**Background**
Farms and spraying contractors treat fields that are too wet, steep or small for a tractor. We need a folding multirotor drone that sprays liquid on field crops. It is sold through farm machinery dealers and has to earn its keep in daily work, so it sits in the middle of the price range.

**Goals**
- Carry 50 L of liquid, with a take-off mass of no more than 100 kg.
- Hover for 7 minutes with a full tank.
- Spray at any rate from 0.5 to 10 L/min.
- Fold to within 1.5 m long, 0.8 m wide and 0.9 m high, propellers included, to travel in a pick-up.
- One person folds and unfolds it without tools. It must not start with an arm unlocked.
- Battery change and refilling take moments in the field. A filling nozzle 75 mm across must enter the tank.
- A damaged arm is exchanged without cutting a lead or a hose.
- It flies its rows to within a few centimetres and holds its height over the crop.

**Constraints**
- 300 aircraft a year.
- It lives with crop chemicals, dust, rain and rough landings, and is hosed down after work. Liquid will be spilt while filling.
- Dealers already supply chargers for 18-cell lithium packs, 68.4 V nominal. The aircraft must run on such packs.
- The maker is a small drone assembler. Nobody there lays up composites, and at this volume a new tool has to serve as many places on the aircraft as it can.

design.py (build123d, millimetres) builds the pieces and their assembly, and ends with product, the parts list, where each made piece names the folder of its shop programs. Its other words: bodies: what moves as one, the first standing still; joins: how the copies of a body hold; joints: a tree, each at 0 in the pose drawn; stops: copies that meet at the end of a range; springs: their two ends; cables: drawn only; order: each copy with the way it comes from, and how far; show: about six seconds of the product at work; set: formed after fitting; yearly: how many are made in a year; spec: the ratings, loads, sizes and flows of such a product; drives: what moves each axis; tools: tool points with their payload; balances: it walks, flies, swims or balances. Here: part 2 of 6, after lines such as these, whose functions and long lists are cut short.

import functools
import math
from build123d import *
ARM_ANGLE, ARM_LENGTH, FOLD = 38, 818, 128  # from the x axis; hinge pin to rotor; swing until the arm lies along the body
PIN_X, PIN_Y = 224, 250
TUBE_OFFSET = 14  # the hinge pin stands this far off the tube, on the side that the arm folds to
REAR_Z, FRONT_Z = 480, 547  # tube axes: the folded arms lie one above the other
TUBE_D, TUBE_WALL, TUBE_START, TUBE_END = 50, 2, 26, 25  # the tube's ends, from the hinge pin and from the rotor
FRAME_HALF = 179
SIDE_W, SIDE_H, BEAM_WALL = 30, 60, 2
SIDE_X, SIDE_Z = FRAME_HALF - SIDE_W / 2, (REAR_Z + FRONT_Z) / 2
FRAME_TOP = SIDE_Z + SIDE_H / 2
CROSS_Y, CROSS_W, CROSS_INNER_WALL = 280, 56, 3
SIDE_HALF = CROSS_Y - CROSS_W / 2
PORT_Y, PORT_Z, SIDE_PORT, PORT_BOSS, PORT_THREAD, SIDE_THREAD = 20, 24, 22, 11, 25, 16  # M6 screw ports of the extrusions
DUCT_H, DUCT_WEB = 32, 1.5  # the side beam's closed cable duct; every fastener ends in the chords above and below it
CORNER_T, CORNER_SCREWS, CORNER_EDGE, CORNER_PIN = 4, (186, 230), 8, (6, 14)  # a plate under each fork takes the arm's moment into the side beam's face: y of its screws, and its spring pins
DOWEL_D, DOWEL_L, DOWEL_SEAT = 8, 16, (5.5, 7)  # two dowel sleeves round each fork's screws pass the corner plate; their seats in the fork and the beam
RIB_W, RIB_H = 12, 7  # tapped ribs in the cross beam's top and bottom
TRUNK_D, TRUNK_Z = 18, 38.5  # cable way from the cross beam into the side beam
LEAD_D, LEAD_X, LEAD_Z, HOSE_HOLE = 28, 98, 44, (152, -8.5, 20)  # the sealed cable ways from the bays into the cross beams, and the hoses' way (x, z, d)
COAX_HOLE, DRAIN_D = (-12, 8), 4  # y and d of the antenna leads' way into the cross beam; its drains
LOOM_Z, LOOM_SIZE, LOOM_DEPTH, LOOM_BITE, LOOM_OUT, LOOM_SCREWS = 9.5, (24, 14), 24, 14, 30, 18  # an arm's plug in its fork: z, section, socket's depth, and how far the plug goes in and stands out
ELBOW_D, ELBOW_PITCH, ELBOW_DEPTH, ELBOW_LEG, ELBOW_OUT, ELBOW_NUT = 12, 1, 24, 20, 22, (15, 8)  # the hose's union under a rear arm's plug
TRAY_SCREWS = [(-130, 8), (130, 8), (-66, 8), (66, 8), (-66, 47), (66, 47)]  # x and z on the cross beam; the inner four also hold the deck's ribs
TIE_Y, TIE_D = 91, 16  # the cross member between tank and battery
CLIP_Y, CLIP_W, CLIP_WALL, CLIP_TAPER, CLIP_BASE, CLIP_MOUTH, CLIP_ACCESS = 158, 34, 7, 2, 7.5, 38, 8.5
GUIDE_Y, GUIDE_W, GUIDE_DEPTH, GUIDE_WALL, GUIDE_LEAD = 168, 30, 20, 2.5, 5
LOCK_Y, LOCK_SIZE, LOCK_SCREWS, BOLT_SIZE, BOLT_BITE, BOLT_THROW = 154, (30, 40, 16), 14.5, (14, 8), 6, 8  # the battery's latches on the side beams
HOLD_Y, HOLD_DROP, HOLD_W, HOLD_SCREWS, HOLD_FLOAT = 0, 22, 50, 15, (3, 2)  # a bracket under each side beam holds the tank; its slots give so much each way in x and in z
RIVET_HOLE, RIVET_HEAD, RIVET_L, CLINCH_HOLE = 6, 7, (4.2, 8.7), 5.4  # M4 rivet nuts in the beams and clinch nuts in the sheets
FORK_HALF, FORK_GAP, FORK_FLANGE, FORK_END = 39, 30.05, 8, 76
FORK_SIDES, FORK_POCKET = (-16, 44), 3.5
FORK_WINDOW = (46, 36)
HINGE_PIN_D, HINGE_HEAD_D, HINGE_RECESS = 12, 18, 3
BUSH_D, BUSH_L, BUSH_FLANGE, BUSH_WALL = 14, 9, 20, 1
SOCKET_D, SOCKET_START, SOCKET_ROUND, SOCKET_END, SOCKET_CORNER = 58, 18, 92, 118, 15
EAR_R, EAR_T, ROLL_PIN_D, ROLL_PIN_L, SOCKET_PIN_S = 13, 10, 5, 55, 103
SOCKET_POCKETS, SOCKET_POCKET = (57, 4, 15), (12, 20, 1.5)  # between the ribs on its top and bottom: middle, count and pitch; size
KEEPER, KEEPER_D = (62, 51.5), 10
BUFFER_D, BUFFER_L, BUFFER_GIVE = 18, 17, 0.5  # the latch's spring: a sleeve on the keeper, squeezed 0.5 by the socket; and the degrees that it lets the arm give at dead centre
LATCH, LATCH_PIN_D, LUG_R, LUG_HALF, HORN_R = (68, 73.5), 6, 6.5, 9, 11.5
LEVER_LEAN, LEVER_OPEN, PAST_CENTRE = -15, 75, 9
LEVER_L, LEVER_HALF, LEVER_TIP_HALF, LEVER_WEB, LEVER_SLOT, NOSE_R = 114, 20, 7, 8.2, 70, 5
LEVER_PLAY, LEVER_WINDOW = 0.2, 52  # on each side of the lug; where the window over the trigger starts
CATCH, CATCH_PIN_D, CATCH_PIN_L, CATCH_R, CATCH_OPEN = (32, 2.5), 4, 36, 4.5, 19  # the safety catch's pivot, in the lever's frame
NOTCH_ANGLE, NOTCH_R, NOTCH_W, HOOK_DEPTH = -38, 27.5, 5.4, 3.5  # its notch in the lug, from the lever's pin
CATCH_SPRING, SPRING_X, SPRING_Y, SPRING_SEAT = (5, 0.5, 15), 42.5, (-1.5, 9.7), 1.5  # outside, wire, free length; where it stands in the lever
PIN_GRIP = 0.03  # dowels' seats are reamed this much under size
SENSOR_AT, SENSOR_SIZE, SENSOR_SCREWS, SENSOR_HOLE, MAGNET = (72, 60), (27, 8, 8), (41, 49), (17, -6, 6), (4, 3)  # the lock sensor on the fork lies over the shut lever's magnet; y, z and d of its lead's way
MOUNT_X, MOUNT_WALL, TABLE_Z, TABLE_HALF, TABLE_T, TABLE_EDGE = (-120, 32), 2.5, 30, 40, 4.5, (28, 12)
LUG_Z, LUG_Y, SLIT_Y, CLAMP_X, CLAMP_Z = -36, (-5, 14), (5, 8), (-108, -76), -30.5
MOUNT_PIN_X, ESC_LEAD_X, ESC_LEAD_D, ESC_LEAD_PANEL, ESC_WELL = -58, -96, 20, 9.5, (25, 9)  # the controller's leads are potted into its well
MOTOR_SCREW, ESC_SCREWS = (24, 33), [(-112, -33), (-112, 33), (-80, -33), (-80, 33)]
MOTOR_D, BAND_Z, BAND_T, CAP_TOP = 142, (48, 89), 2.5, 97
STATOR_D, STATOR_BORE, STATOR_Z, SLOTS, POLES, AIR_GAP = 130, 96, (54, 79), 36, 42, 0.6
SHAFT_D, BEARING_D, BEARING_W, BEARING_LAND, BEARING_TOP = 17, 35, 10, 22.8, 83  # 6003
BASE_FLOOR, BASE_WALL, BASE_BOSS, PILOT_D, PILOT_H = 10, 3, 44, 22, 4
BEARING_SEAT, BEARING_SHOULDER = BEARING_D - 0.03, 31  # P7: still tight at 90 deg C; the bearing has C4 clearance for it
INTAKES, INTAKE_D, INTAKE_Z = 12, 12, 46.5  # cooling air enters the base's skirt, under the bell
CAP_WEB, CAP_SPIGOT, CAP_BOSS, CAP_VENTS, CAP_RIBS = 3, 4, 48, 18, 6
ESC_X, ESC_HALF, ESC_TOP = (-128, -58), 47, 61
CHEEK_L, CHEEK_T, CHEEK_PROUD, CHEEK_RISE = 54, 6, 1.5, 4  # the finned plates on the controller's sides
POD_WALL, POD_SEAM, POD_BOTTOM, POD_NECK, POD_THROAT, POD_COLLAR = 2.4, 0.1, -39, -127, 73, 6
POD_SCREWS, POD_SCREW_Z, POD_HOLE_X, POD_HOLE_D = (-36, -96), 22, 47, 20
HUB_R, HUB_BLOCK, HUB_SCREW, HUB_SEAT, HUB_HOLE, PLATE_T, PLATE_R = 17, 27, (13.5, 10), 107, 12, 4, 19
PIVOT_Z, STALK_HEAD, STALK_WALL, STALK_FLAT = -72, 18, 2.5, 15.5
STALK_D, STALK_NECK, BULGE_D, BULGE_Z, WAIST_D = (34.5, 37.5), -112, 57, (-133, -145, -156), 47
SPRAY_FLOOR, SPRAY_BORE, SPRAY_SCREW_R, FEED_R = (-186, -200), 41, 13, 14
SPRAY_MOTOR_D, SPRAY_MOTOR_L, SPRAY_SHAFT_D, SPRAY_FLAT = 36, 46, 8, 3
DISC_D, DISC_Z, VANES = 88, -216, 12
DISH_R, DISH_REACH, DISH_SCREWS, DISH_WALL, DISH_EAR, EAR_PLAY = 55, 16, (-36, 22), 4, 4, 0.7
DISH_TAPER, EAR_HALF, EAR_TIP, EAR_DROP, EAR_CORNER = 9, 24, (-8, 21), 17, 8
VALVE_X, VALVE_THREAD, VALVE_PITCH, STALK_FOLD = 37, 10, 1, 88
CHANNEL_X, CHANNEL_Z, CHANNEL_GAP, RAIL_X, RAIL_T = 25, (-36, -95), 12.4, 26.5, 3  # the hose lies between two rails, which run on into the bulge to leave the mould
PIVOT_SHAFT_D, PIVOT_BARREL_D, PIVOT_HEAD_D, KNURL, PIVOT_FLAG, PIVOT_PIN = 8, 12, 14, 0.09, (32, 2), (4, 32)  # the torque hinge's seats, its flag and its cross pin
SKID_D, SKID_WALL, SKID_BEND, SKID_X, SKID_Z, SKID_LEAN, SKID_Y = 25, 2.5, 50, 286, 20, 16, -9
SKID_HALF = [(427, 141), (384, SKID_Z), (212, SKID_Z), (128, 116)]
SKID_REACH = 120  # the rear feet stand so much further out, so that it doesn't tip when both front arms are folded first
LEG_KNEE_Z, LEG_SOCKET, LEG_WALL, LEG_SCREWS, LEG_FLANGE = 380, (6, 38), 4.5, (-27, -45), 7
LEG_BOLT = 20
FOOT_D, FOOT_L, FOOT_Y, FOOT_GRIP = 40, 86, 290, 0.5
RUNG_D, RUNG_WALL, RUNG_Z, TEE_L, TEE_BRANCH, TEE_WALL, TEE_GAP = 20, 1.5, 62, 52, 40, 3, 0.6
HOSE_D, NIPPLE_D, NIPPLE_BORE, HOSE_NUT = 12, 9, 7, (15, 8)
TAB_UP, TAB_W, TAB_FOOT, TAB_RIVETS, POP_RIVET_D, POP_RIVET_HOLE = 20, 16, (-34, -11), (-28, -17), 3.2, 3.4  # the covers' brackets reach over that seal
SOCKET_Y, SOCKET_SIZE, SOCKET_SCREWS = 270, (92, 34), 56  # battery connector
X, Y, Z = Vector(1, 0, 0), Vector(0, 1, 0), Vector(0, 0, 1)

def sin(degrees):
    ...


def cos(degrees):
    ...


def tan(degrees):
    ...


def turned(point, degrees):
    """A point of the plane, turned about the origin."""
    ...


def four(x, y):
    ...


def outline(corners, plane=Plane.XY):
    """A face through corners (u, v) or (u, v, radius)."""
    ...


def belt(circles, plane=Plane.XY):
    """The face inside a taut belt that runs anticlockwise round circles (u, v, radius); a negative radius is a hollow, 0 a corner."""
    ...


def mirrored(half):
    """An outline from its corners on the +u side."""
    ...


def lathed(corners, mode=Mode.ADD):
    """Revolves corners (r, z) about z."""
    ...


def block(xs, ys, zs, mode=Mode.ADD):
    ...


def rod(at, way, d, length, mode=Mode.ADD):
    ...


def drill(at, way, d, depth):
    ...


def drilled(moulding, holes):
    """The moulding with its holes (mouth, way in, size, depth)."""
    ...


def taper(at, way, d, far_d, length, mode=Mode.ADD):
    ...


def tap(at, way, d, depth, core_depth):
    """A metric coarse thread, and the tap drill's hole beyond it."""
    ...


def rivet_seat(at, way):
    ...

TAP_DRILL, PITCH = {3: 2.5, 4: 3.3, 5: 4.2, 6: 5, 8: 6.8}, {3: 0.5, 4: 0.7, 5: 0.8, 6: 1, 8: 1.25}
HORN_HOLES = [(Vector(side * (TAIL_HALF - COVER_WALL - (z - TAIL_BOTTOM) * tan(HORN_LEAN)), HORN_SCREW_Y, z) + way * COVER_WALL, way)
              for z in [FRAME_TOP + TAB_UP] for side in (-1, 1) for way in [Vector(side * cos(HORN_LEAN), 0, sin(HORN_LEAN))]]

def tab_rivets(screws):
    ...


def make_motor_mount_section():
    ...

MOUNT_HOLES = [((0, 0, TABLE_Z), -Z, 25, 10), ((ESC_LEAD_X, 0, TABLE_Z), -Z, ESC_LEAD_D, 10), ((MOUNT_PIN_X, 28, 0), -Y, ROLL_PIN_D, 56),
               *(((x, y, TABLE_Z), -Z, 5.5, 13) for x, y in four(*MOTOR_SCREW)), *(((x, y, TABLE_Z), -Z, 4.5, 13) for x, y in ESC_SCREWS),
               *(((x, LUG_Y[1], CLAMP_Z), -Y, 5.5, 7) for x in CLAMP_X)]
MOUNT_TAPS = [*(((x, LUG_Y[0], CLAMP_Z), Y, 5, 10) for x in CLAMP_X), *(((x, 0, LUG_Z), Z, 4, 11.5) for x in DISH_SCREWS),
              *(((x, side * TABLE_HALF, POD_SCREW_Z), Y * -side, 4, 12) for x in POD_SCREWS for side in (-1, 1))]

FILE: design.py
def make_motor_mount():
    """A split clamp on the tube, whose table carries the motor and its controller."""
    with BuildPart() as mount:
        extrude(Plane.YZ.offset(MOUNT_X[0]) * make_motor_mount_section(), MOUNT_X[1] - MOUNT_X[0], dir=X)
        block(MOUNT_X, SLIT_Y, (LUG_Z, -20), Mode.SUBTRACT)
        for hole in MOUNT_HOLES + MOUNT_TAPS:
            drill(*hole)
    return mount.part


MOTOR_BASE = [(BEARING_D / 2 + 0.5, TABLE_Z), (STATOR_BORE / 2 + 2, TABLE_Z), (STATOR_BORE / 2 + 2, STATOR_Z[0]), (STATOR_BORE / 2 - 0.02, STATOR_Z[0]), (STATOR_BORE / 2 - 0.02, STATOR_Z[1] - 0.6),
              (STATOR_BORE / 2 - 0.6, STATOR_Z[1]), (BASE_BOSS / 2, STATOR_Z[1]), (BASE_BOSS / 2, BEARING_TOP + 0.5), (BEARING_D / 2 + 0.5, BEARING_TOP + 0.5), (BEARING_SEAT / 2, BEARING_TOP),
              (BEARING_SEAT / 2, BEARING_TOP - BEARING_W), (BEARING_SHOULDER / 2, BEARING_TOP - BEARING_W), (BEARING_SHOULDER / 2, TABLE_Z + BEARING_W), (BEARING_SEAT / 2, TABLE_Z + BEARING_W), (BEARING_SEAT / 2, TABLE_Z + 0.5)]
BASE_VENTS = [turned((33, 0), angle) for angle in (-21, 21, 90, 159, 201, 270)]
BASE_INTAKES = [(way * (STATOR_BORE / 2 + 2) + Z * INTAKE_Z, -way, INTAKE_D, BASE_WALL + 3) for k in range(INTAKES) for way in [Vector(turned((1, 0), 360 * (k + 0.5) / INTAKES))]]


def make_motor_base():
    with BuildPart() as base:
        lathed(MOTOR_BASE)
        with BuildSketch(Plane.XY.offset(TABLE_Z + BASE_FLOOR)):
            Circle(STATOR_BORE / 2 - BASE_WALL)
            Circle(BASE_BOSS / 2, mode=Mode.SUBTRACT)
        extrude(amount=50, mode=Mode.SUBTRACT)
        for x, y in BASE_VENTS:
            drill((x, y, TABLE_Z), Z, 20, 12)
        for x, y in four(*MOTOR_SCREW):
            drill((x, y, TABLE_Z), Z, 5, 12)
        for hole in BASE_INTAKES:
            drill(*hole)
    return base.part


CAP_UNDER, BAND_BORE = BAND_Z[1] - CAP_SPIGOT, MOTOR_D - 2 * BAND_T
MOTOR_CAP = [(SHAFT_D / 2, BEARING_TOP), (BEARING_LAND / 2 - 0.4, BEARING_TOP), (BEARING_LAND / 2 - 0.4, CAP_UNDER + 0.3), (BAND_BORE / 2 - 0.6, CAP_UNDER + 0.3), (BAND_BORE / 2 - 0.02, CAP_UNDER + 0.9),
             (BAND_BORE / 2 - 0.02, BAND_Z[1]), (MOTOR_D / 2, BAND_Z[1]), (MOTOR_D / 2, CAP_TOP - 3), (MOTOR_D / 2 - 3, CAP_TOP), (SHAFT_D / 2 + 0.5, CAP_TOP), (SHAFT_D / 2, CAP_TOP - 0.5)]
VENT_W, VENT_TOP, CAP_RIM = 11, BAND_Z[1] + 3, 64


def cap_pockets():
    """The ribs between them fan air through the windings."""
    with BuildSketch(Plane.XY.offset(CAP_TOP - CAP_WEB)) as pockets:
        Circle(CAP_RIM)
        Circle(CAP_BOSS / 2, mode=Mode.SUBTRACT)
        with PolarLocations(40, CAP_RIBS):
            Rectangle(60, 3, mode=Mode.SUBTRACT)
        fillet(pockets.vertices(), 5.5)
    return pockets.sketch


def make_motor_cap():
    with BuildPart() as cap:
        lathed(MOTOR_CAP)
        extrude(cap_pockets(), -12, mode=Mode.SUBTRACT)
        with BuildSketch(Plane.XY.offset(VENT_TOP)):
            with PolarLocations(CAP_RIM + 2, CAP_VENTS, 180 / CAP_VENTS):
                Rectangle(20, VENT_W)
        extrude(amount=-10, mode=Mode.SUBTRACT)
        for x, y in four(*HUB_SCREW):
            drill((x, y, BEARING_TOP), Z, 6, 20)
    return cap.part


SHAFT_END = TABLE_Z + 0.2
MOTOR_SHAFT = [(0, SHAFT_END), (SHAFT_D / 2 - 0.5, SHAFT_END), (SHAFT_D / 2 + 0.003, SHAFT_END + 0.8), (SHAFT_D / 2 + 0.003, BEARING_TOP + 0.5), (SHAFT_D / 2 + 0.02, BEARING_TOP + 1.5), (SHAFT_D / 2 + 0.02, CAP_TOP),
               (PILOT_D / 2, CAP_TOP), (PILOT_D / 2, CAP_TOP + PILOT_H - 0.5), (PILOT_D / 2 - 0.5, CAP_TOP + PILOT_H), (0, CAP_TOP + PILOT_H)]
SHAFT_TAP = (6, 15, 19)


def make_motor_shaft():
    with BuildPart() as shaft:
        lathed(MOTOR_SHAFT)
        tap((0, 0, SHAFT_END), Z, *SHAFT_TAP)
    return shaft.part


SHAFT_COLLAR = [(3.3, 0), (BEARING_LAND / 2 - 0.4, 0), (BEARING_LAND / 2 - 0.4, 3), (3.3, 3)]
SPACER_L = BEARING_TOP - TABLE_Z - 2 * BEARING_W
BEARING_SPACER = [(SHAFT_D / 2 + 0.1, 0), (SHAFT_D / 2 + 2.2, 0), (SHAFT_D / 2 + 2.5, 0.3), (SHAFT_D / 2 + 2.5, SPACER_L - 0.3), (SHAFT_D / 2 + 2.2, SPACER_L), (SHAFT_D / 2 + 0.1, SPACER_L)]


def make_shaft_collar():
    with BuildPart() as collar:
        lathed(SHAFT_COLLAR)
    return collar.part


def make_bearing_spacer():
    with BuildPart() as spacer:
        lathed(BEARING_SPACER)
    return spacer.part


def make_stator():
    """Laminations with their wound teeth."""
    yoke, shoe = STATOR_BORE / 2 + 4, STATOR_D / 2 - 1.5
    with BuildPart() as stator:
        with BuildSketch(Plane.XY.offset(STATOR_Z[0])):
            Circle(STATOR_D / 2)
            Circle(STATOR_BORE / 2, mode=Mode.SUBTRACT)
            with PolarLocations(yoke + 8, SLOTS, 180 / SLOTS):
                Rectangle(16, 1.2, mode=Mode.SUBTRACT)
        extrude(amount=STATOR_Z[1] - STATOR_Z[0])
        with BuildSketch(Plane.XY.offset(STATOR_Z[0] - 4)):
            with PolarLocations((yoke + shoe) / 2, SLOTS):
                Rectangle(shoe - yoke - 1, 7.6)
        extrude(amount=STATOR_Z[1] - STATOR_Z[0] + 8)
    return stator.part


def make_magnet_ring():
    inner = STATOR_D / 2 + AIR_GAP
    with BuildPart() as ring:
        lathed([(BAND_BORE / 2, BAND_Z[0]), (MOTOR_D / 2, BAND_Z[0]), (MOTOR_D / 2, BAND_Z[1]), (BAND_BORE / 2, BAND_Z[1])])
        with BuildSketch(Plane.XY.offset(STATOR_Z[0])):
            with PolarLocations(inner + 1.7, POLES):
                Rectangle(3.4, 8)
        extrude(amount=STATOR_Z[1] - STATOR_Z[0])
    return ring.part


LAMP_DEPTH, LAMP_SIZE, PHASE_Z = 2, (68, 21), TABLE_Z + 4
LAMP_PLANE = Plane((ESC_X[0] + LAMP_DEPTH, 0, (TABLE_Z + ESC_TOP) / 2), x_dir=Y, z_dir=-X)


def make_speed_controller():
    with BuildPart() as case:
        extrude(outline(mirrored([(ESC_HALF, TABLE_Z, 2), (ESC_HALF, ESC_TOP, 4)]), Plane.YZ.offset(ESC_X[0])), ESC_X[1] - ESC_X[0])
        drill((0, 0, 0), Z, 2 * POD_THROAT + 1, 80)
        with BuildSketch(Plane.XY.offset(ESC_TOP)):  # cooling fins
            with Locations((ESC_X[0] + 27, 0)):
                with GridLocations(1, 6.5, 1, 12):
                    Rectangle(42, 3.8)
        extrude(amount=-6, mode=Mode.SUBTRACT)
        for side in (-1, 1):
            cheek, middle, top = Plane.XZ.offset(side * (ESC_HALF + CHEEK_PROUD)), ESC_X[0] + CHEEK_L / 2, ESC_TOP + CHEEK_RISE
            extrude(outline([(ESC_X[0], TABLE_Z), (ESC_X[0] + CHEEK_L, TABLE_Z), (ESC_X[0] + CHEEK_L, top, 6), (ESC_X[0], top, 6)], cheek), -side * CHEEK_T)
            with BuildSketch(cheek):
                with Locations((middle, top - 10)):
                    SlotOverall(CHEEK_L - 10, 9)
                with Locations([(middle, TABLE_Z + z) for z in (4, 9, 14)]):
                    Rectangle(CHEEK_L - 6, 1.6)
            extrude(amount=-side * 4, mode=Mode.SUBTRACT)
        with BuildSketch(LAMP_PLANE):
            RectangleRounded(*LAMP_SIZE, 3)
        extrude(amount=LAMP_DEPTH, mode=Mode.SUBTRACT)
        for x, y in ESC_SCREWS:
            drill((x, y, TABLE_Z), Z, 4, 10)
        drill((ESC_LEAD_X, 0, TABLE_Z), Z, *ESC_WELL)
    return case.part


def make_arm_lamp():
    with BuildPart() as lamp:
        with BuildSketch(LAMP_PLANE):
            RectangleRounded(*LAMP_SIZE, 3)
        extrude(amount=LAMP_DEPTH + 4)
        chamfer(lamp.faces().sort_by(Axis.X)[0].edges(), 1.5)
        with BuildSketch(LAMP_PLANE.offset(LAMP_DEPTH + 4)):  # flutes
            with GridLocations(1, 4.5, 1, 3):
                SlotOverall(LAMP_SIZE[0] - 10, 1.6)
        extrude(amount=-0.8, mode=Mode.SUBTRACT)
    return lamp.part


# ---- Arm and hinge

def make_arm_tube():
    """In the pod's frame; it comes cut to length and drilled."""
    with BuildPart() as tube:
        rod((TUBE_START - ARM_LENGTH, 0, 0), X, TUBE_D, ARM_LENGTH - TUBE_START - TUBE_END)
        drill((-ARM_LENGTH, 0, 0), X, TUBE_D - 2 * TUBE_WALL, ARM_LENGTH)
        drill((SOCKET_PIN_S - ARM_LENGTH, 0, -30), Z, ROLL_PIN_D, 60)
        drill((MOUNT_PIN_X, -30, 0), Y, ROLL_PIN_D, 60)
        drill((ESC_LEAD_X, 0, 0), Z, ESC_LEAD_D, 30)
    return tube.part


def on_arm(s, t, *radius):
    return (*turned((s, t), ARM_ANGLE), *radius)


FORK_BACK, FORK_MIDDLE = FRAME_HALF + CORNER_T - PIN_X, CROSS_Y - PIN_Y
FORK_SCREWS = [(FORK_MIDDLE + y, z) for y, z in four(PORT_Y, PORT_Z)]
FORK_DOWELS = FORK_SCREWS[::2]
FORK_TIES = [(CORNER_SCREWS[1] - PIN_Y, side * (SIDE_Z - SIDE_PORT - REAR_Z)) for side in (-1, 1)]  # a screw of the corner plate passes the fork, whichever way up that is
FORK_POCKETS = [(-13, [(-40, -15), (15, 35), (38, 58)]), (6, [(-28, -12), (14, 35), (38, 58)]), (25, [(-12, 10), (13, 33), (36, 53)])]  # t, and each pocket's s from and to


def fork_outline():
    far, lobe = FORK_MIDDLE + CROSS_W / 2, KEEPER[1] + KEEPER_D
    return outline([(FORK_BACK, -46), on_arm(-60, FORK_SIDES[0], 2), on_arm(FORK_END, FORK_SIDES[0], 6), on_arm(FORK_END, lobe, 11), on_arm(55, lobe, 8), on_arm(42, FORK_SIDES[1], 12),
                    on_arm(22, FORK_SIDES[1], 12), (FORK_BACK + FORK_FLANGE, far, 3), (FORK_BACK, far)])


def fork_pockets():
    with BuildSketch() as pockets:
        for t, spans in FORK_POCKETS:
            for start, end in spans:
                with Locations(on_arm((start + end) / 2, t + 8)):
                    RectangleRounded(end - start, 16, 3, rotation=ARM_ANGLE)
    return pockets.sketch


def fork_window():
    """The arm's plug and the hose's union stand in it."""
    with BuildSketch(Plane.YZ.offset(FORK_BACK)) as window:
        with Locations((FORK_MIDDLE, 0)):
            RectangleRounded(*FORK_WINDOW, 8)
    return window.sketch


def make_hinge_fork():
    """The origin is on the pin, the axes are the frame's at the rear right corner. The same piece, turned over, serves all four."""
    with BuildPart() as fork:
        extrude(fork_outline(), FORK_HALF, both=True)
        block((FORK_BACK + FORK_FLANGE, 100), (-100, 120), (-FORK_GAP, FORK_GAP), Mode.SUBTRACT)
        for side in (-1, 1):
            extrude(Pos(0, 0, side * FORK_HALF) * fork_pockets(), -side * FORK_POCKET, mode=Mode.SUBTRACT)
            drill((0, 0, side * FORK_HALF), Z * -side, HINGE_HEAD_D + 1, HINGE_RECESS)
            taper((*on_arm(*KEEPER), side * FORK_HALF), Z * -side, KEEPER_D + 1, KEEPER_D - 1, 1, Mode.SUBTRACT)
        drill((0, 0, -FORK_HALF), Z, HINGE_PIN_D, 2 * FORK_HALF)
        drill((*on_arm(*KEEPER), -FORK_HALF), Z, KEEPER_D - PIN_GRIP, 2 * FORK_HALF)
        extrude(fork_window(), FORK_FLANGE, mode=Mode.SUBTRACT)
        for y, z in FORK_SCREWS + FORK_TIES:
            drill((FORK_BACK, y, z), X, 6.6, FORK_FLANGE)
        for t in SENSOR_SCREWS:
            drill((*on_arm(SENSOR_AT[0], t), FORK_GAP), Z, 3.4, FORK_HALF - FORK_GAP)
        for y, z in FORK_DOWELS:
            drill((FORK_BACK, y, z), X, DOWEL_D - PIN_GRIP, DOWEL_SEAT[0])
    return fork.part


SENSOR_Z = FORK_GAP - SENSOR_SIZE[2]


def make_lock_sensor():
    """In the arm's frame. It sees the magnet only when the arm is spread and its lever is shut."""
    (s, tip), (length, width, height) = SENSOR_AT, SENSOR_SIZE
    with BuildPart() as sensor:
        with BuildSketch(Plane.XY.offset(SENSOR_Z)):
            with Locations((s, tip - (length - width) / 2)):
                SlotOverall(length, width, rotation=90)
        extrude(amount=height)
        for t in SENSOR_SCREWS:
            drill((s, t, SENSOR_Z), Z, 3, height)
    return sensor.part


def loom_section(grow=0):
    """Two bevelled corners key the plug."""
    half, high = LOOM_SIZE[0] / 2 + grow, LOOM_SIZE[1] / 2 + grow
    return outline(mirrored([(half, -high, 2), (half, high - 3, 1), (half - 3, high, 1)]))


def make_loom_socket():
    """z = 0 lies on the corner plate's inner face."""
    with BuildPart() as socket:
        with BuildSketch():
            RectangleRounded(2 * LOOM_SCREWS + 8, LOOM_SIZE[1] + 4, 4)
        extrude(amount=-6)
        with BuildSketch():
            RectangleRounded(LOOM_SIZE[0] + 4, LOOM_SIZE[1] + 4, 3)
        extrude(amount=-LOOM_DEPTH)
        extrude(loom_section(0.03), -LOOM_BITE, mode=Mode.SUBTRACT)
        for side in (-1, 1):
            drill((side * LOOM_SCREWS, 0, 0), -Z, 3, 6)
    return socket.part


def make_loom_plug():
    """Its contacts are crimped on the controller's leads, and click into it once these are through the arm; fingers reach its grips when the arm is folded."""
    with BuildPart() as plug:
        extrude(Pos(0, 0, -LOOM_BITE) * loom_section(), LOOM_BITE + LOOM_OUT)
        for z in range(CORNER_T + FORK_FLANGE + 4, LOOM_OUT, 4):
            extrude(Pos(0, 0, z) * loom_section(0.8), 2)
    return plug.part


def make_hose_elbow():
    """z = 0 lies on the corner plate's inner face. One nut locks it there, and a second clamps the arm's hose."""
    with BuildPart() as elbow:
        rod((0, 0, -ELBOW_DEPTH - ELBOW_D / 2), Z, ELBOW_D, ELBOW_DEPTH + ELBOW_D / 2 + ELBOW_OUT - 4)
        rod((0, 0, 0), -Z, ELBOW_D + 4, 3)
        rod((0, 0, 0), Z, NIPPLE_D, ELBOW_OUT)
        rod((0, 0, -ELBOW_DEPTH), -X, NIPPLE_D, ELBOW_LEG)
        hose_nut((-ELBOW_LEG, 0, -ELBOW_DEPTH), X)
        drill((0, 0, ELBOW_OUT), -Z, NIPPLE_BORE + 0.5, ELBOW_OUT + ELBOW_DEPTH + 4)
        drill((0, 0, -ELBOW_DEPTH), -X, NIPPLE_BORE, ELBOW_LEG)
    return elbow.part


def at_latch(radius, angle):
    return LATCH[0] + radius * cos(angle), LATCH[1] + radius * sin(angle)


def at_notch(out, round_by=0):
    """A point of the arm: so far out from the lever's pin along the notch's roof, and so far over that roof."""
    s, t = turned((out, round_by), NOTCH_ANGLE)
    return LATCH[0] + s, LATCH[1] + t


SOCKET_R, HORN_ANGLE = SOCKET_D / 2, LEVER_LEAN + 90 + LEVER_OPEN  # the open lever's web meets the horn
SOCKET_SIDE = TUBE_OFFSET + SOCKET_R


SOCKET_FLAT, SOCKET_STOP_D, EAR_ROOT = SOCKET_R - SOCKET_CORNER, TUBE_D - 6, 30


def socket_octagon(plane=Plane.XY):
    return outline([(TUBE_OFFSET + u, v) for u, v in mirrored([(SOCKET_FLAT, -SOCKET_R), (SOCKET_R, -SOCKET_FLAT), (SOCKET_R, SOCKET_FLAT), (SOCKET_FLAT, SOCKET_R)])], plane)


def socket_ear(plane=Plane.XY):
    low, high = TUBE_OFFSET - SOCKET_R, TUBE_OFFSET + SOCKET_FLAT
    return belt([(0, 0, EAR_R), (SOCKET_START, low, 0), (EAR_ROOT, low, 0), (EAR_ROOT, high, 0), (SOCKET_START, high, 0), (SOCKET_START - 6.5, high - 4, -6.5)], plane)


def socket_lug():
    """It carries the lever; its horn stops the lever when that is open, and its hollow takes the keeper's buffer."""
    corner, hollow = Vector(at_latch(LUG_R + 1.6, HORN_ANGLE)) + Vector(*turned((1.5, 0), HORN_ANGLE - 90)), BUFFER_D / 2 + 0.3
    return belt([(KEEPER[0], SOCKET_SIDE - 2, 0), (SOCKET_ROUND, SOCKET_SIDE - 2, 0), (SOCKET_ROUND, 61, 0), (*LATCH, LUG_R), (corner.X, corner.Y, -1.5), (*at_latch(HORN_R, HORN_ANGLE), 0),
                 (*at_latch(HORN_R, HORN_ANGLE + 50), 0), (KEEPER[0] + 1, SOCKET_SIDE + hollow, -hollow), (KEEPER[0], SOCKET_SIDE, 0)])


def socket_notch():
    """The catch hooks under its roof, which points at the lever's pin: a pull on the lever can't throw the catch out."""
    with BuildSketch() as notch:
        with Locations(at_notch(NOTCH_R + 6, -NOTCH_W / 2)):
            SlotCenterToCenter(12, NOTCH_W, rotation=NOTCH_ANGLE)
    return notch.sketch.face()


def socket_pockets():
    middle, count, pitch = SOCKET_POCKETS
    with BuildSketch() as pockets:
        with Locations((middle, TUBE_OFFSET)):
            with GridLocations(pitch, 1, count, 1):
                RectangleRounded(*SOCKET_POCKET[:2], 3)
    return pockets.sketch

def make_arm_socket():
    """The origin is on the hinge pin, x along the arm, y toward the latch."""
    r = SOCKET_R
    with BuildPart() as socket:
        extrude(socket_octagon(Plane.YZ.offset(SOCKET_START)), SOCKET_ROUND - SOCKET_START)
        block((SOCKET_START, EAR_ROOT), (TUBE_OFFSET - r, TUBE_OFFSET), (-r, r))
        rod((SOCKET_ROUND, TUBE_OFFSET, 0), X, SOCKET_D - 1, SOCKET_END - SOCKET_ROUND)
        for z in (-r, r - EAR_T):
            extrude(socket_ear(Plane.XY.offset(z)), EAR_T)
        extrude((socket_lug() - socket_notch()).face(), LUG_HALF, both=True)
        drill((TUBE_START, TUBE_OFFSET, 0), X, TUBE_D + 0.1, SOCKET_END)
        taper((SOCKET_END, TUBE_OFFSET, 0), -X, TUBE_D + 1.7, TUBE_D + 0.1, 0.8, Mode.SUBTRACT)
        drill((-EAR_R, TUBE_OFFSET, 0), X, SOCKET_STOP_D, SOCKET_END)
        drill((0, 0, -r), Z, BUSH_D, SOCKET_D)
        drill((*LATCH, -r), Z, LATCH_PIN_D + 0.1, SOCKET_D)
        drill((SOCKET_PIN_S, TUBE_OFFSET, -r), Z, ROLL_PIN_D, SOCKET_D)
        for side in (-1, 1):
            taper((0, 0, side * r), Z * -side, BUSH_D + 1, BUSH_D, 0.5, Mode.SUBTRACT)
            extrude(Pos(0, 0, side * r) * socket_pockets(), -side * SOCKET_POCKET[2], mode=Mode.SUBTRACT)
    return socket.part


def lever_pad(x):
    """The y at which the shut lever lies on the tube."""
    return (TUBE_OFFSET + TUBE_D / 2 - LATCH[1] - x * sin(LEVER_LEAN)) / cos(LEVER_LEAN)


LEVER_HOLE, LEVER_TAPER = (98, 3, 6), 24
LEVER_MAGNET = turned((SENSOR_AT[0] - LATCH[0], SENSOR_AT[1] - LATCH[1]), -LEVER_LEAN)


def lever_outline():
    """Its nose draws the socket into the keeper's buffer and lies past dead centre, so that the buffer and the motor's torque both hold the lever shut."""
    keeper = turned((KEEPER[0] - LATCH[0], KEEPER[1] - LATCH[1]), -LEVER_LEAN)
    far = math.hypot(*keeper)
    reach = far * cos(PAST_CENTRE) - math.sqrt((NOSE_R + KEEPER_D / 2) ** 2 - (far * sin(PAST_CENTRE)) ** 2)
    nose = turned((keeper[0] * reach / far, keeper[1] * reach / far), -PAST_CENTRE)
    return belt([(0, 0, HORN_R), (*nose, NOSE_R), (30, -5, 6), (52, -7, -6), (82, -5, -6), (96, lever_pad(96), 0), (LEVER_L, lever_pad(LEVER_L), 0), (LEVER_L - 4, HORN_R - 4, 4)])


def lever_mouth(plane):
    """The slot's open end; its corners are relieved, so that the web's end lies flat on the socket's horn."""
    slot, r = LUG_HALF + LEVER_PLAY, 3.2
    with BuildSketch() as mouth:
        Rectangle(25, 2 * slot, align=(Align.MAX, Align.CENTER))
        with Locations((0, r - slot), (0, slot - r)):
            Circle(r)
    return plane * mouth.sketch.face()


def lever_window(plane):
    slot = LUG_HALF + LEVER_PLAY
    return outline([(LEVER_WINDOW, -slot, 3.2), (LEVER_SLOT, -slot, 5.5), (LEVER_SLOT, slot, 5.5), (LEVER_WINDOW, slot, 3.2)], plane)


def make_latch_lever():
    """The origin is on its pin."""
    slot = LUG_HALF + LEVER_PLAY
    with BuildPart() as lever:
        extrude(lever_outline(), LEVER_HALF, both=True)
        for side in (-1, 1):
            extrude(outline([(LEVER_TAPER, side * LEVER_HALF), (LEVER_L, side * LEVER_TIP_HALF), (LEVER_L, side * LEVER_HALF)], Plane.XZ), 30, both=True, mode=Mode.SUBTRACT)
        extrude(outline([(-20, -slot), (LEVER_SLOT, -slot, 5.5), (LEVER_SLOT, slot, 5.5), (-20, slot)], Plane.XZ.offset(-LEVER_WEB)), 40, mode=Mode.SUBTRACT)
        extrude(lever_mouth(Plane.XZ), 30, both=True, mode=Mode.SUBTRACT)
        extrude(lever_window(Plane.XZ), 30, both=True, mode=Mode.SUBTRACT)
        drill((SPRING_X, SPRING_Y[1], 0), -Y, CATCH_SPRING[0] + 0.4, SPRING_SEAT)
        drill((0, 0, -LEVER_HALF), Z, LATCH_PIN_D - PIN_GRIP, 2 * LEVER_HALF)
        drill((*CATCH, -LEVER_HALF), Z, CATCH_PIN_D - PIN_GRIP, 2 * LEVER_HALF)
        drill((*LEVER_HOLE[:2], -LEVER_HALF), Z, LEVER_HOLE[2], 2 * LEVER_HALF)
        drill((*LEVER_MAGNET, LEVER_HALF), -Z, MAGNET[0] + 0.1, MAGNET[1])
    return lever.part


def catch_outline():
    """In the lever's frame: hook, trigger, and the shoulder and heel that stop on the lever's web. The hook's slope rides over the lug as the lever shuts."""
    hook = lambda out, under, radius: (*turned((out, -under), NOTCH_ANGLE - LEVER_LEAN), radius)
    lip, valley, (x, y) = (SOCKET_ROUND - LATCH[0]) / cos(NOTCH_ANGLE), SPRING_Y[0] + SPRING_SEAT + 2.6, CATCH
    lifted = lambda u, v, radius: (*(p + q for p, q in zip(CATCH, turned((u - x, v - y), -CATCH_OPEN))), radius)
    return belt([hook(lip - HOOK_DEPTH, 0.3, 0), hook(lip - HOOK_DEPTH, 1.5, 0), hook(lip + 1, 4.8, 0), hook(lip + 4.5, 3, 1.5), (x + 11, -7, -3), (LEVER_SLOT - 6.5, 0.8, 1.4),
                 lifted(LEVER_WINDOW + 3.2, LEVER_WEB + 2.6, -2.6), lifted(LEVER_WINDOW - 1, LEVER_WEB, 0), (SPRING_X + 2.5, valley, -2.6), (SPRING_X - 2.5, valley, -2.6),
                 (x, y, CATCH_R), (x - 4.5, LEVER_WEB, 0), (x - 7.5, LEVER_WEB, 0), hook(lip - 0.3, -2.3, -2.6)])


def make_latch_catch():
    """It lies in the lever's slot, guarded by the cheeks; a finger under the lever lifts its trigger into the window."""
    with BuildPart() as catch:
        extrude(catch_outline(), LUG_HALF, both=True)
        drill((*CATCH, -LUG_HALF), Z, CATCH_PIN_D + 0.1, 2 * LUG_HALF)
        drill((SPRING_X, SPRING_Y[0], 0), Y, CATCH_SPRING[0] + 0.4, SPRING_SEAT + 1)
    return catch.part


PIN_END = HINGE_RECESS - FORK_HALF
HINGE_PIN = [(0, PIN_END), (HINGE_PIN_D / 2 - 0.6, PIN_END), (HINGE_PIN_D / 2 - 0.015, PIN_END + 1), (HINGE_PIN_D / 2 - 0.015, -PIN_END), (HINGE_HEAD_D / 2, -PIN_END),
             (HINGE_HEAD_D / 2, FORK_HALF - 0.6), (HINGE_HEAD_D / 2 - 0.6, FORK_HALF), (0, FORK_HALF)]
PIN_TAP = (6, 13, 17)


def make_hinge_pin():
    with BuildPart() as pin:
        lathed(HINGE_PIN)
        tap((0, 0, PIN_END), Z, *PIN_TAP)
    return pin.part


CLIP_BACK = FRAME_HALF - PIN_X - TUBE_OFFSET
CLIP_SCREWS = [SIDE_Z - FRONT_Z + side * SIDE_PORT for side in (-1, 1)]


def make_arm_clip():
    """Holds a folded arm; the origin is on that arm's axis. Its jaws thin toward their tips."""
    r, lip, base = TUBE_D / 2, math.sqrt(TUBE_D ** 2 - CLIP_MOUTH ** 2) / 2, CLIP_BACK + CLIP_BASE
    with BuildPart() as clip:
        with BuildSketch(Plane.XZ):
            with Locations((-CLIP_TAPER, 0)):
                Circle(r + CLIP_WALL)
            add(outline([(CLIP_BACK, -2, 1), (CLIP_BACK, CLIP_SCREWS[0] - 7, 1), (base, CLIP_SCREWS[0] - 7, 2), (base, -24, 2), (-17, -22.5), (-25, 7)]))
            add(outline([(base, -19.5, 2), (-23.5, -18.5, 1.5), (-31, -7, 6), (-31.5, 1.5, 2), (base, -4.5, 2)]), mode=Mode.SUBTRACT)
            Circle(r, mode=Mode.SUBTRACT)
            add(outline([(0, -CLIP_MOUTH / 2), (lip, -CLIP_MOUTH / 2), (lip + 8, -r - 2), (40, -r - 2), (40, r + 2), (lip + 8, r + 2), (lip, CLIP_MOUTH / 2), (0, CLIP_MOUTH / 2)]), mode=Mode.SUBTRACT)
        extrude(amount=CLIP_W / 2, taper=0.6)
        mirror(about=Plane.XZ)
        for z in CLIP_SCREWS:
            drill((CLIP_BACK, 0, z), X, 4.6, CLIP_BASE + 1)
        drill((base, 0, CLIP_SCREWS[1]), X, CLIP_ACCESS, -base)
    return clip.part


# ---- Centre frame

CROSS_Z = (-FORK_HALF, FRAME_TOP - REAR_Z)


def make_cross_section():
    half, (low, high) = CROSS_W / 2, CROSS_Z
    with BuildSketch() as section:
        add(outline([(-half, low, 1), (half, low, 1), (half, high, 1), (-half, high, 1)]))
        add(outline([(CROSS_INNER_WALL - half, low + BEAM_WALL, 0.5), (half - BEAM_WALL, low + BEAM_WALL, 0.5), (half - BEAM_WALL, high - BEAM_WALL, 0.5), (CROSS_INNER_WALL - half, high - BEAM_WALL, 0.5)]), mode=Mode.SUBTRACT)
        with Locations((0, low + RIB_H / 2), (0, high - RIB_H / 2)):
            RectangleRounded(RIB_W, RIB_H, 1)
        for y, z in four(PORT_Y, PORT_Z):
            with Locations((y, z)):
                Circle(PORT_BOSS / 2)
                with Locations((math.copysign(3.5, y), 0)):
                    Rectangle(7, 7)
                Circle(TAP_DRILL[6] / 2, mode=Mode.SUBTRACT)
    return section.sketch.face()


def leg_x(z):
    return SKID_X - (z - SKID_Z) * tan(SKID_LEAN)


LEG_TOPS = (FRONT_Z - CROSS_Z[1], REAR_Z + CROSS_Z[0])  # the undersides of the front and the rear cross beam
SIDE_SCREW_Z = [SIDE_Z - REAR_Z + dz for dz in (-SIDE_PORT, SIDE_PORT)]
CROSS_RIVETS = [((x, CROSS_W / 2, z), -Y) for x, z in TRAY_SCREWS]
CROSS_HOLES = [*((*seat, RIVET_HOLE, BEAM_WALL + 1) for seat in CROSS_RIVETS), *(((0, CROSS_W / 2, z), -Y, DRAIN_D, BEAM_WALL + 1) for z in (CROSS_Z[0] + 4.5, CROSS_Z[1] - 4.5))]
CROSS_HOLES += [hole for side in (-1, 1) for hole in (
    *(((side * SIDE_X, -CROSS_W / 2, z), Y, 6.6, CROSS_INNER_WALL + 1) for z in SIDE_SCREW_Z), *(((side * SIDE_X, CROSS_W / 2, z), -Y, 11, depth) for z, depth in zip(SIDE_SCREW_Z, (3, 36))),
    ((side * SIDE_X, -CROSS_W / 2, TRUNK_Z), Y, TRUNK_D, CROSS_INNER_WALL + 1), ((side * LEAD_X, CROSS_W / 2, LEAD_Z), -Y, LEAD_D, BEAM_WALL + 1),
    ((side * HOSE_HOLE[0], -CROSS_W / 2, HOSE_HOLE[1]), Y, HOSE_HOLE[2], CROSS_INNER_WALL + 1), ((side * SIDE_X, COAX_HOLE[0], CROSS_Z[1]), -Z, COAX_HOLE[1], BEAM_WALL + 1))]
CROSS_HOLES += [((rivet.X, rivet.Y - CROSS_Y, CROSS_Z[1]), -Z, POP_RIVET_HOLE, BEAM_WALL + 1) for rivet in tab_rivets(HORN_HOLES)]
CROSS_TAPS = [hole for side in (-1, 1) for hole in (
    *(((side * (leg_x(top) + dx), 0, z), way, 6, RIB_H) for top, z, way in zip(LEG_TOPS, CROSS_Z[::-1], (-Z, Z)) for dx in LEG_SCREWS), ((side * SOCKET_SCREWS, 0, CROSS_Z[1]), -Z, 6, RIB_H))]
CROSS_PORTS = [((side * FRAME_HALF, y, z), X * -side, 6, PORT_THREAD) for side in (-1, 1) for y, z in four(PORT_Y, PORT_Z)]
CROSS_DOWELS = [((side * FRAME_HALF, y - FORK_MIDDLE, side * z), X * -side, DOWEL_D + 0.03, DOWEL_SEAT[1]) for side in (-1, 1) for y, z in FORK_DOWELS]


def make_cross_beam():
    """As it lies in the tail, z = 0 at the hinges' middle; in the nose it lies turned over."""
    with BuildPart() as beam:
        extrude(Plane.YZ * make_cross_section(), FRAME_HALF, both=True)
        for hole in CROSS_HOLES + CROSS_TAPS + CROSS_PORTS + CROSS_DOWELS:
            drill(*hole)
    return beam.part


CORNER_BOLTS = [(y - CROSS_Y, z) for y in CORNER_SCREWS for z in SIDE_SCREW_Z]
CORNER_PINS = [(sum(CORNER_SCREWS) / 2 - CROSS_Y, z) for z in SIDE_SCREW_Z]
CORNER_HOLES = [*((y, z, 6.6) for y, z in CORNER_BOLTS), (0, HOSE_HOLE[1], ELBOW_D + 0.2), SENSOR_HOLE, *((side * LOOM_SCREWS, LOOM_Z, 3.4) for side in (-1, 1))]


def corner_outline():
    """x and y are the cross beam's y and z; the leg lies on the side beam."""
    (low, high), half, end, under = CROSS_Z, CROSS_W / 2, CORNER_BOLTS[0][0] - CORNER_EDGE, CROSS_Z[1] - SIDE_H + 0.5
    with BuildSketch() as plate:
        add(outline([(half, low, 2), (half, high, 2), (end, high, 5), (end, under, 5), (CORNER_PINS[0][0], under, 20), (-half, low, 5)]))
        with Locations((0, LOOM_Z)):
            RectangleRounded(LOOM_SIZE[0] + 1, LOOM_SIZE[1] + 1, 2, mode=Mode.SUBTRACT)
    return plate.sketch.face()


def make_corner_plate():
    """It shuts the cross beam's end. The same piece, turned over, serves all four corners."""
    with BuildPart() as plate:
        extrude(corner_outline(), CORNER_T)
        for x, y, d in CORNER_HOLES:
            drill((x, y, 0), Z, d, CORNER_T)
        for x, y in CORNER_PINS:
            drill((x, y, 0), Z, CORNER_PIN[0], CORNER_T)
        for x, y in four(PORT_Y, PORT_Z):
            drill((x, y, 0), Z, DOWEL_D + 0.03, CORNER_T)
    return plate.part


def make_side_section():
    """The chords are solid on the outer side, for tapped holes; on the inner side a cell takes the rivet nuts."""
    inner, boss, low, high = BEAM_WALL - SIDE_W / 2, -PORT_BOSS / 2, DUCT_H / 2 + DUCT_WEB, SIDE_H / 2 - BEAM_WALL
    with BuildSketch() as section:
        RectangleRounded(SIDE_W, SIDE_H, 2)
        RectangleRounded(SIDE_W - 2 * BEAM_WALL, DUCT_H, 2, mode=Mode.SUBTRACT)
        for side in (-1, 1):
            add(outline([(inner, side * low, 0.4), (boss, side * low, 1), (boss, side * high, 1), (inner, side * high, 0.4)]), mode=Mode.SUBTRACT)
            with Locations((0, side * SIDE_PORT)):
                Circle(TAP_DRILL[6] / 2, mode=Mode.SUBTRACT)
    return section.sketch.face()


CHORDS = (-SIDE_PORT, SIDE_PORT)  # the same beam, turned over, serves both sides
SIDE_HOLES = [((SIDE_W / 2, TIE_Y, z), -X, 6.6, SIDE_W) for z in CHORDS]
SIDE_PINS = [((SIDE_W / 2, side * sum(CORNER_SCREWS) / 2, z), -X, CORNER_PIN[0], SIDE_W / 2) for side in (-1, 1) for z in CHORDS]
SIDE_TAPS = [((0, y + dy, side * SIDE_H / 2), Z * -side, 4, SIDE_H / 2 - SIDE_PORT, SIDE_H / 2 - SIDE_PORT + 1.5) for side in (-1, 1) for y, half in ((LOCK_Y, LOCK_SCREWS), (HOLD_Y, HOLD_SCREWS)) for dy in (-half, half)]
SIDE_TAPS += [((SIDE_W / 2, side * y, z), -X, d, depth, depth + 1.5) for side in (-1, 1) for z in CHORDS for y, d, depth in ((CLIP_Y, 4, SIDE_THREAD - 1), *((y, 6, SIDE_THREAD) for y in CORNER_SCREWS))]
SIDE_RIVETS = [((-SIDE_W / 2, GUIDE_Y, z), X) for z in CHORDS]
SIDE_PORTS = [((0, side * SIDE_HALF, z), Y * -side, 6, SIDE_THREAD) for side in (-1, 1) for z in CHORDS]


def make_side_beam():
    with BuildPart() as beam:
        extrude(Plane.XZ * make_side_section(), SIDE_HALF, both=True)
        for hole in SIDE_HOLES + SIDE_PINS + SIDE_PORTS:
            drill(*hole)
        for hole in SIDE_TAPS:
            tap(*hole)
        for seat in SIDE_RIVETS:
            rivet_seat(*seat)
    return beam.part


TIE_HALF, TIE_TAP = FRAME_HALF - SIDE_W, (6, 14, 18)


def make_tie_bar():
    with BuildPart() as bar:
        rod((-TIE_HALF, 0, 0), X, TIE_D, 2 * TIE_HALF)
        for side in (-1, 1):
            tap((side * TIE_HALF, 0, 0), X * -side, *TIE_TAP)
    return bar.part


def guide_body(inset=0):
    with BuildPart() as body:
        extrude(outline(mirrored([(GUIDE_W / 2 - inset, inset - SIDE_H / 2, 3), (GUIDE_W / 2 - inset, SIDE_H / 2 - 6 - inset / 2, 3), (GUIDE_W / 2 - 4 - inset * 0.6, SIDE_H / 2 - inset, 1.5)])), GUIDE_DEPTH - inset, taper=0.8)
        split(bisect_by=Plane((0, SIDE_H / 2, GUIDE_DEPTH - GUIDE_LEAD), z_dir=(0, 1, 1)).offset(-inset), keep=Keep.BOTTOM)
    return body.part


def guide_bosses():
    with BuildPart() as bosses:
        for y in CHORDS:
            taper((0, y, 0), Z, 13, 13.6, GUIDE_DEPTH - 1)
        add(guide_body(GUIDE_WALL / 2), mode=Mode.INTERSECT)
    return bosses.part


def make_battery_guide():
    """z = 0 lies on the side beam; its tapered and chamfered top leads the battery in both ways, and carries it."""
    with BuildPart() as guide:
        add(guide_body())
        add(guide_body(GUIDE_WALL), mode=Mode.SUBTRACT)
        add(guide_bosses())
        for y in CHORDS:
            taper((0, y, 3), Z, 8.6, 9.2, GUIDE_DEPTH, Mode.SUBTRACT)
            drill((0, y, 0), Z, 4.6, 4)
    return guide.part


# ---- Landing gear

def up_skid(z):
    return (z - SKID_Z) / cos(SKID_LEAN)


LEG_ENDS = [(side * CROSS_Y, up_skid(top) - LEG_SOCKET[0]) for side, top in zip((-1, 1), LEG_TOPS)]
SKID_PATH = [LEG_ENDS[0], (-CROSS_Y, up_skid(LEG_KNEE_Z)), *((SKID_Y - y, up_skid(z)) for y, z in SKID_HALF), *((SKID_Y + y + SKID_REACH * (y > FOOT_Y), up_skid(z)) for y, z in SKID_HALF[::-1]), (CROSS_Y, up_skid(LEG_KNEE_Z)), LEG_ENDS[1]]


def make_skid():
    """Flat in its own plane: x along the aircraft, y up the legs."""
    with BuildPart() as skid:
        with BuildLine() as path:
            FilletPolyline(SKID_PATH, radius=SKID_BEND)
        with BuildSketch(Plane(SKID_PATH[0], z_dir=-Y)):
            Circle(SKID_D / 2)
            Circle(SKID_D / 2 - SKID_WALL, mode=Mode.SUBTRACT)
        sweep(path=path.wire())
        for x, y in LEG_ENDS:
            drill((x - 20, y + LEG_SOCKET[0] - LEG_BOLT, 0), X, 5.1, 40)
    return skid.part


LEG_AXIS, LEG_HALF = Vector(sin(SKID_LEAN), 0, -cos(SKID_LEAN)), SKID_D / 2 + LEG_WALL


def leg_bracket_outline():
    inboard, outboard = (turned((side * LEG_HALF, -LEG_SOCKET[1]), SKID_LEAN) for side in (-1, 1))
    edge, end = LEG_HALF / cos(SKID_LEAN), LEG_SCREWS[1] - 8
    return outline([(end, 0), (end, -LEG_FLANGE, 2), (LEG_FLANGE * tan(SKID_LEAN) - edge, -LEG_FLANGE, 5.5), (*inboard, 2), (*outboard, 2), (edge, 0)], Plane.XZ)


def make_leg_bracket():
    """The origin is where the leg's axis meets the cross beam."""
    with BuildPart() as bracket:
        extrude(leg_bracket_outline(), LEG_HALF, both=True)
        drill(LEG_AXIS * LEG_SOCKET[0], LEG_AXIS, SKID_D + 0.2, 40)
        drill(LEG_AXIS * LEG_BOLT - Y * 20, Y, 5.1, 40)
        for x in LEG_SCREWS:
            drill((x, 0, 0), -Z, 6.6, 10)
    return bracket.part


def make_foot():
    r, half = FOOT_D / 2, FOOT_L / 2
    with BuildPart() as foot:
        grooves = [corner for z in (-half / 3, half / 3) for corner in ((r, z - 2, 0.8), (r - 3, z - 1.5), (r - 3, z + 1.5), (r, z + 2, 0.8))]
        lathed([((SKID_D - FOOT_GRIP) / 2, -half), (r, -half, 2), *grooves, (r, half, 2), ((SKID_D - FOOT_GRIP) / 2, half)])
    return foot.part


RAMP = Vector(SKID_HALF[3][0] - SKID_HALF[2][0], up_skid(SKID_HALF[3][1])).normalized()  # the rear ramp's way up, in the skid's plane
TEE_BRANCH_WAY = Vector(RAMP.Y * sin(SKID_LEAN), math.sqrt(1 - (RAMP.Y * sin(SKID_LEAN)) ** 2))
TEE_SCREWS = [(19.5 * TEE_BRANCH_WAY.X / TEE_BRANCH_WAY.Y + side * 17.5, 19.5) for side in (-1, 1)]
TEE_LUG = (5, 12)
RUNG_HALF = leg_x(RUNG_Z) - SKID_D / 2 - 4


def tee_bores():
    with BuildPart() as bores:
        rod((-40, 0, 0), X, SKID_D, 80)
        rod((0, 0, 0), TEE_BRANCH_WAY, RUNG_D, 60)
    return bores.part


def tee_half(lug, hole):
    """Half of the clamp between skid and cross tube: x along the skid's ramp."""
    with BuildPart() as half:
        rod((-TEE_L / 2, 0, 0), X, SKID_D + 2 * TEE_WALL, TEE_L)
        rod((0, 0, 0), TEE_BRANCH_WAY, RUNG_D + 2 * TEE_WALL, TEE_BRANCH)
        extrude(belt([(*TEE_SCREWS[0], 4.5), (TEE_SCREWS[0][0], 10, 4.5), (TEE_SCREWS[1][0], 10, 4.5), (*TEE_SCREWS[1], 4.5)]), 3)
        for x, y in TEE_SCREWS:
            taper((x, y, 0), Z, 7.4, 7, lug)
            taper((x, y, 0), Z, hole - 0.12, hole + 0.12, lug, Mode.SUBTRACT)
        add(tee_bores(), mode=Mode.SUBTRACT)
        split(bisect_by=Plane.XY.offset(TEE_GAP / 2))
    return half.part


def make_tee_cap():
    return tee_half(TEE_LUG[0], 3.8)


def make_tee_body():
    with BuildPart() as body:
        add(tee_half(TEE_LUG[1], 2.8).mirror(Plane.XY))
    return body.part


def make_cross_tube():
    with BuildPart() as tube:
        rod((-RUNG_HALF, 0, 0), X, RUNG_D, 2 * RUNG_HALF)
        drill((-RUNG_HALF, 0, 0), X, RUNG_D - 2 * RUNG_WALL, 2 * RUNG_HALF)
    return tube.part


# ---- Atomizer

DISH_TOP, DISH_FLOOR, EAR_DRAFT = POD_BOTTOM - 0.2, PIVOT_Z + STALK_HEAD, 0.6
EAR_INNER, EAR_OUTER = STALK_FLAT + EAR_PLAY, STALK_FLAT + EAR_PLAY + DISH_EAR


def dish_body(inset=0):
    with BuildPart() as body:
        for z, r in ((DISH_TOP, DISH_R), (DISH_TOP - 3, DISH_R - 0.1), (DISH_FLOOR + inset, DISH_R - DISH_TAPER)):
            with BuildSketch(Plane.XY.offset(z)):
                with Locations((DISH_REACH / 2, 0)):
                    SlotCenterToCenter(DISH_REACH, 2 * (r - inset))
        loft(ruled=True)
    return body.part


def dish_bosses():
    with BuildPart() as bosses:
        for x in DISH_SCREWS:
            taper((x, 0, DISH_FLOOR), Z, 13, 12.4, LUG_Z - DISH_FLOOR)
    return bosses.part


def dish_moulding():
    """The cover under a rear pod, in the pod's frame, with the ears that the atomizer hangs between."""
    drop = STALK_HEAD * tan(EAR_DRAFT)
    with BuildPart() as ears:
        extrude(outline([*((x, PIVOT_Z - EAR_DROP, EAR_CORNER) for x in EAR_TIP), (EAR_HALF, DISH_FLOOR), (-EAR_HALF, DISH_FLOOR)], Plane.XZ), 30, both=True)
        with BuildSketch(Plane.YZ):
            for side in (-1, 1):
                add(outline([(side * y, z) for y, z in ((EAR_INNER - drop, DISH_FLOOR), (EAR_OUTER + drop, DISH_FLOOR), (EAR_OUTER - drop, PIVOT_Z - STALK_HEAD), (EAR_INNER + drop, PIVOT_Z - STALK_HEAD))]))
        extrude(amount=30, both=True, mode=Mode.INTERSECT)
    with BuildPart() as cover:
        add(dish_body())
        add(dish_body(DISH_WALL), mode=Mode.SUBTRACT)
        add(ears.part)
        taper((POD_HOLE_X, 0, DISH_FLOOR), -Z, POD_HOLE_D + 6, POD_HOLE_D + 4, 7)
        taper((POD_HOLE_X, 0, DISH_FLOOR + DISH_WALL), -Z, POD_HOLE_D, POD_HOLE_D + 0.4, DISH_WALL + 8, Mode.SUBTRACT)
        add(dish_bosses())
        for x in DISH_SCREWS:
            taper((x, 0, DISH_FLOOR), Z, 8.6, 8, LUG_Z - 3 - DISH_FLOOR, Mode.SUBTRACT)
            drill((x, 0, DISH_FLOOR), Z, 4.5, 30)
    return cover.part


DISH_HOLES = [((0, 22, PIVOT_Z), -Y, PIVOT_SHAFT_D, 44), ((0, 22, PIVOT_Z), -Y, PIVOT_HEAD_D, 7)]


def make_atomizer_cover():
    return drilled(dish_moulding(), DISH_HOLES)


def stalk_body(inset=0):
    head, flat, lean = STALK_HEAD - inset, STALK_FLAT - inset, tan(EAR_DRAFT) * STALK_HEAD
    with BuildPart() as body:
        lathed([(0, head), (STALK_D[0] / 2 - inset, head), (STALK_D[1] / 2 - inset, STALK_NECK - inset / 4, 8), (BULGE_D / 2 - 0.15 - inset, BULGE_Z[0] - inset / 4, 3), (BULGE_D / 2 - inset, BULGE_Z[1]), (0, BULGE_Z[1])])
        for side in (-1, 1):
            extrude(outline([(side * (flat - lean), STALK_HEAD), (side * (flat + lean), -STALK_HEAD - inset), (side * 25, -STALK_HEAD - 8 - inset), (side * 25, STALK_HEAD)], Plane.YZ), 30, both=True, mode=Mode.SUBTRACT)
        with BuildSketch(Plane.XZ):  # round on the side that it folds to; the square heel stops it when it hangs
            Rectangle(30, 30, align=(Align.MAX, Align.MIN))
            Circle(head, mode=Mode.SUBTRACT)
        extrude(amount=30, both=True, mode=Mode.SUBTRACT)
    return body.part


STALK_SCREW_Z, STALK_LEAD_Z, STALK_LEAD_ANGLE = BULGE_Z[1] + 5, -44, 55
STALK_HOLES = [((0, -20, 0), Y, PIVOT_BARREL_D, 40), ((-20, 0, 0), X, PIVOT_PIN[0], 40), ((*turned((20, 0), STALK_LEAD_ANGLE), STALK_LEAD_Z), -Vector(turned((1, 0), STALK_LEAD_ANGLE)), 10, 8),
               *(((0, side * 30, STALK_SCREW_Z), Y * -side, 3.4, 6) for side in (-1, 1))]


def stalk_moulding():
    with BuildPart() as stalk:
        add(stalk_body())
        with BuildSketch(Plane.XY.offset(BULGE_Z[0])):
            with Locations([(RAIL_X, side * (CHANNEL_GAP + RAIL_T) / 2) for side in (-1, 1)]):
                Rectangle(RAIL_X / 2, RAIL_T, align=(Align.MAX, Align.CENTER))
        extrude(amount=CHANNEL_Z[0] - BULGE_Z[0], taper=0.55)
        add(stalk_body(STALK_WALL), mode=Mode.SUBTRACT)
    return stalk.part


def make_atomizer_stalk():
    return drilled(stalk_moulding(), STALK_HOLES)


def make_pivot_barrel():
    """Along z from the stalk's middle. A cross pin keys it to the stalk, and its journal turns in one ear."""
    r, journal = PIVOT_BARREL_D / 2 - 0.02, PIVOT_SHAFT_D / 2 - 0.05
    with BuildPart() as barrel:
        lathed([(0, -EAR_OUTER), (journal - 0.5, -EAR_OUTER), (journal, 0.5 - EAR_OUTER), (journal, -STALK_FLAT), (r - 0.5, -STALK_FLAT), (r, 0.5 - STALK_FLAT), (r, STALK_FLAT), (3.03, STALK_FLAT), (3.03, 2.95), (0, 2.95)])
        drill((-10, 0, 0), X, PIVOT_PIN[0], 20)
    return barrel.part


def make_pivot_shaft():
    """Its flag bears on the cover's floor, which takes the torque. Its knurled head bites into the other ear."""
    head, face, (wide, thick) = (PIVOT_HEAD_D + KNURL) / 2, EAR_OUTER + 0.3, PIVOT_FLAG
    with BuildPart() as shaft:
        lathed([(0, 3), (3, 3), (3, STALK_FLAT + 0.3), (head - 0.5, STALK_FLAT + 0.3), (head, STALK_FLAT + 0.8), (head, face), (0, face)])
        extrude(belt([(5, 0, 9), (-5, 0, 9), (-wide / 2, 0.03 - STALK_HEAD, 0), (wide / 2, 0.03 - STALK_HEAD, 0)], Plane.XY.offset(face)), thick)
        with BuildSketch(Plane.XY.offset(face + thick)):  # an oblong recess, with a rib along it
            SlotOverall(24, 14)
            SlotOverall(18, 2.5, mode=Mode.SUBTRACT)
        extrude(amount=-thick / 2, mode=Mode.SUBTRACT)
    return shaft.part


SPIGOT_R, INLET_Z = BULGE_D / 2 - STALK_WALL - 0.2, sum(SPRAY_FLOOR) / 2
ATOMIZER_BODY = [(SPRAY_SHAFT_D / 2 + 0.5, SPRAY_FLOOR[1]), (WAIST_D / 2 - 1, SPRAY_FLOOR[1]), (WAIST_D / 2, SPRAY_FLOOR[1] + 1), (WAIST_D / 2, SPRAY_FLOOR[0]), (BULGE_D / 2, BULGE_Z[2]), (BULGE_D / 2, BULGE_Z[1]),
                 (SPIGOT_R, BULGE_Z[1]), (SPIGOT_R, BULGE_Z[0] - 3), (SPIGOT_R - 0.6, BULGE_Z[0] - 2.4), (SPRAY_BORE / 2, BULGE_Z[0] - 2.4), (SPRAY_BORE / 2, SPRAY_FLOOR[0]), (SPRAY_SHAFT_D / 2 + 0.5, SPRAY_FLOOR[0])]
BODY_HOLES = [*(((0, side * SPRAY_SCREW_R, SPRAY_FLOOR[1]), Z, 3.4, 14) for side in (-1, 1)), ((FEED_R, 0, SPRAY_FLOOR[1]), Z, 5, 9)]
BODY_TAPS = [((0, side * SPIGOT_R, STALK_SCREW_Z), Y * -side, 3, 6) for side in (-1, 1)]
INLET_TAP = ((WAIST_D / 2, 0, INLET_Z), -X, VALVE_THREAD, 8.5, 11)


def make_atomizer_body():
    """Houses the motor, which the liquid cools on its way through the floor."""
    with BuildPart() as body:
        lathed(ATOMIZER_BODY)
        for hole in BODY_HOLES + BODY_TAPS:
            drill(*hole)
        mouth, way, d, depth, core_depth = INLET_TAP
        drill(mouth, way, d, depth)
        drill(mouth, way, d - VALVE_PITCH, core_depth)
    return body.part


GUARD_T, GUARD_TOP, GUARD_R, DISC_R, DISC_T = 2, SPRAY_FLOOR[1], DISC_D / 2, DISC_D / 2 - 2, 2

GUARD = [(5, GUARD_TOP), (WAIST_D / 2 + 1, GUARD_TOP, 12), (GUARD_R - 0.2, GUARD_TOP - 5, 2), (GUARD_R, GUARD_TOP - 10), (GUARD_R - GUARD_T + 0.4, GUARD_TOP - 10), (GUARD_R - GUARD_T, GUARD_TOP - 6.5),
         (WAIST_D / 2 + 1, GUARD_TOP - GUARD_T, 10), (5, GUARD_TOP - GUARD_T)]
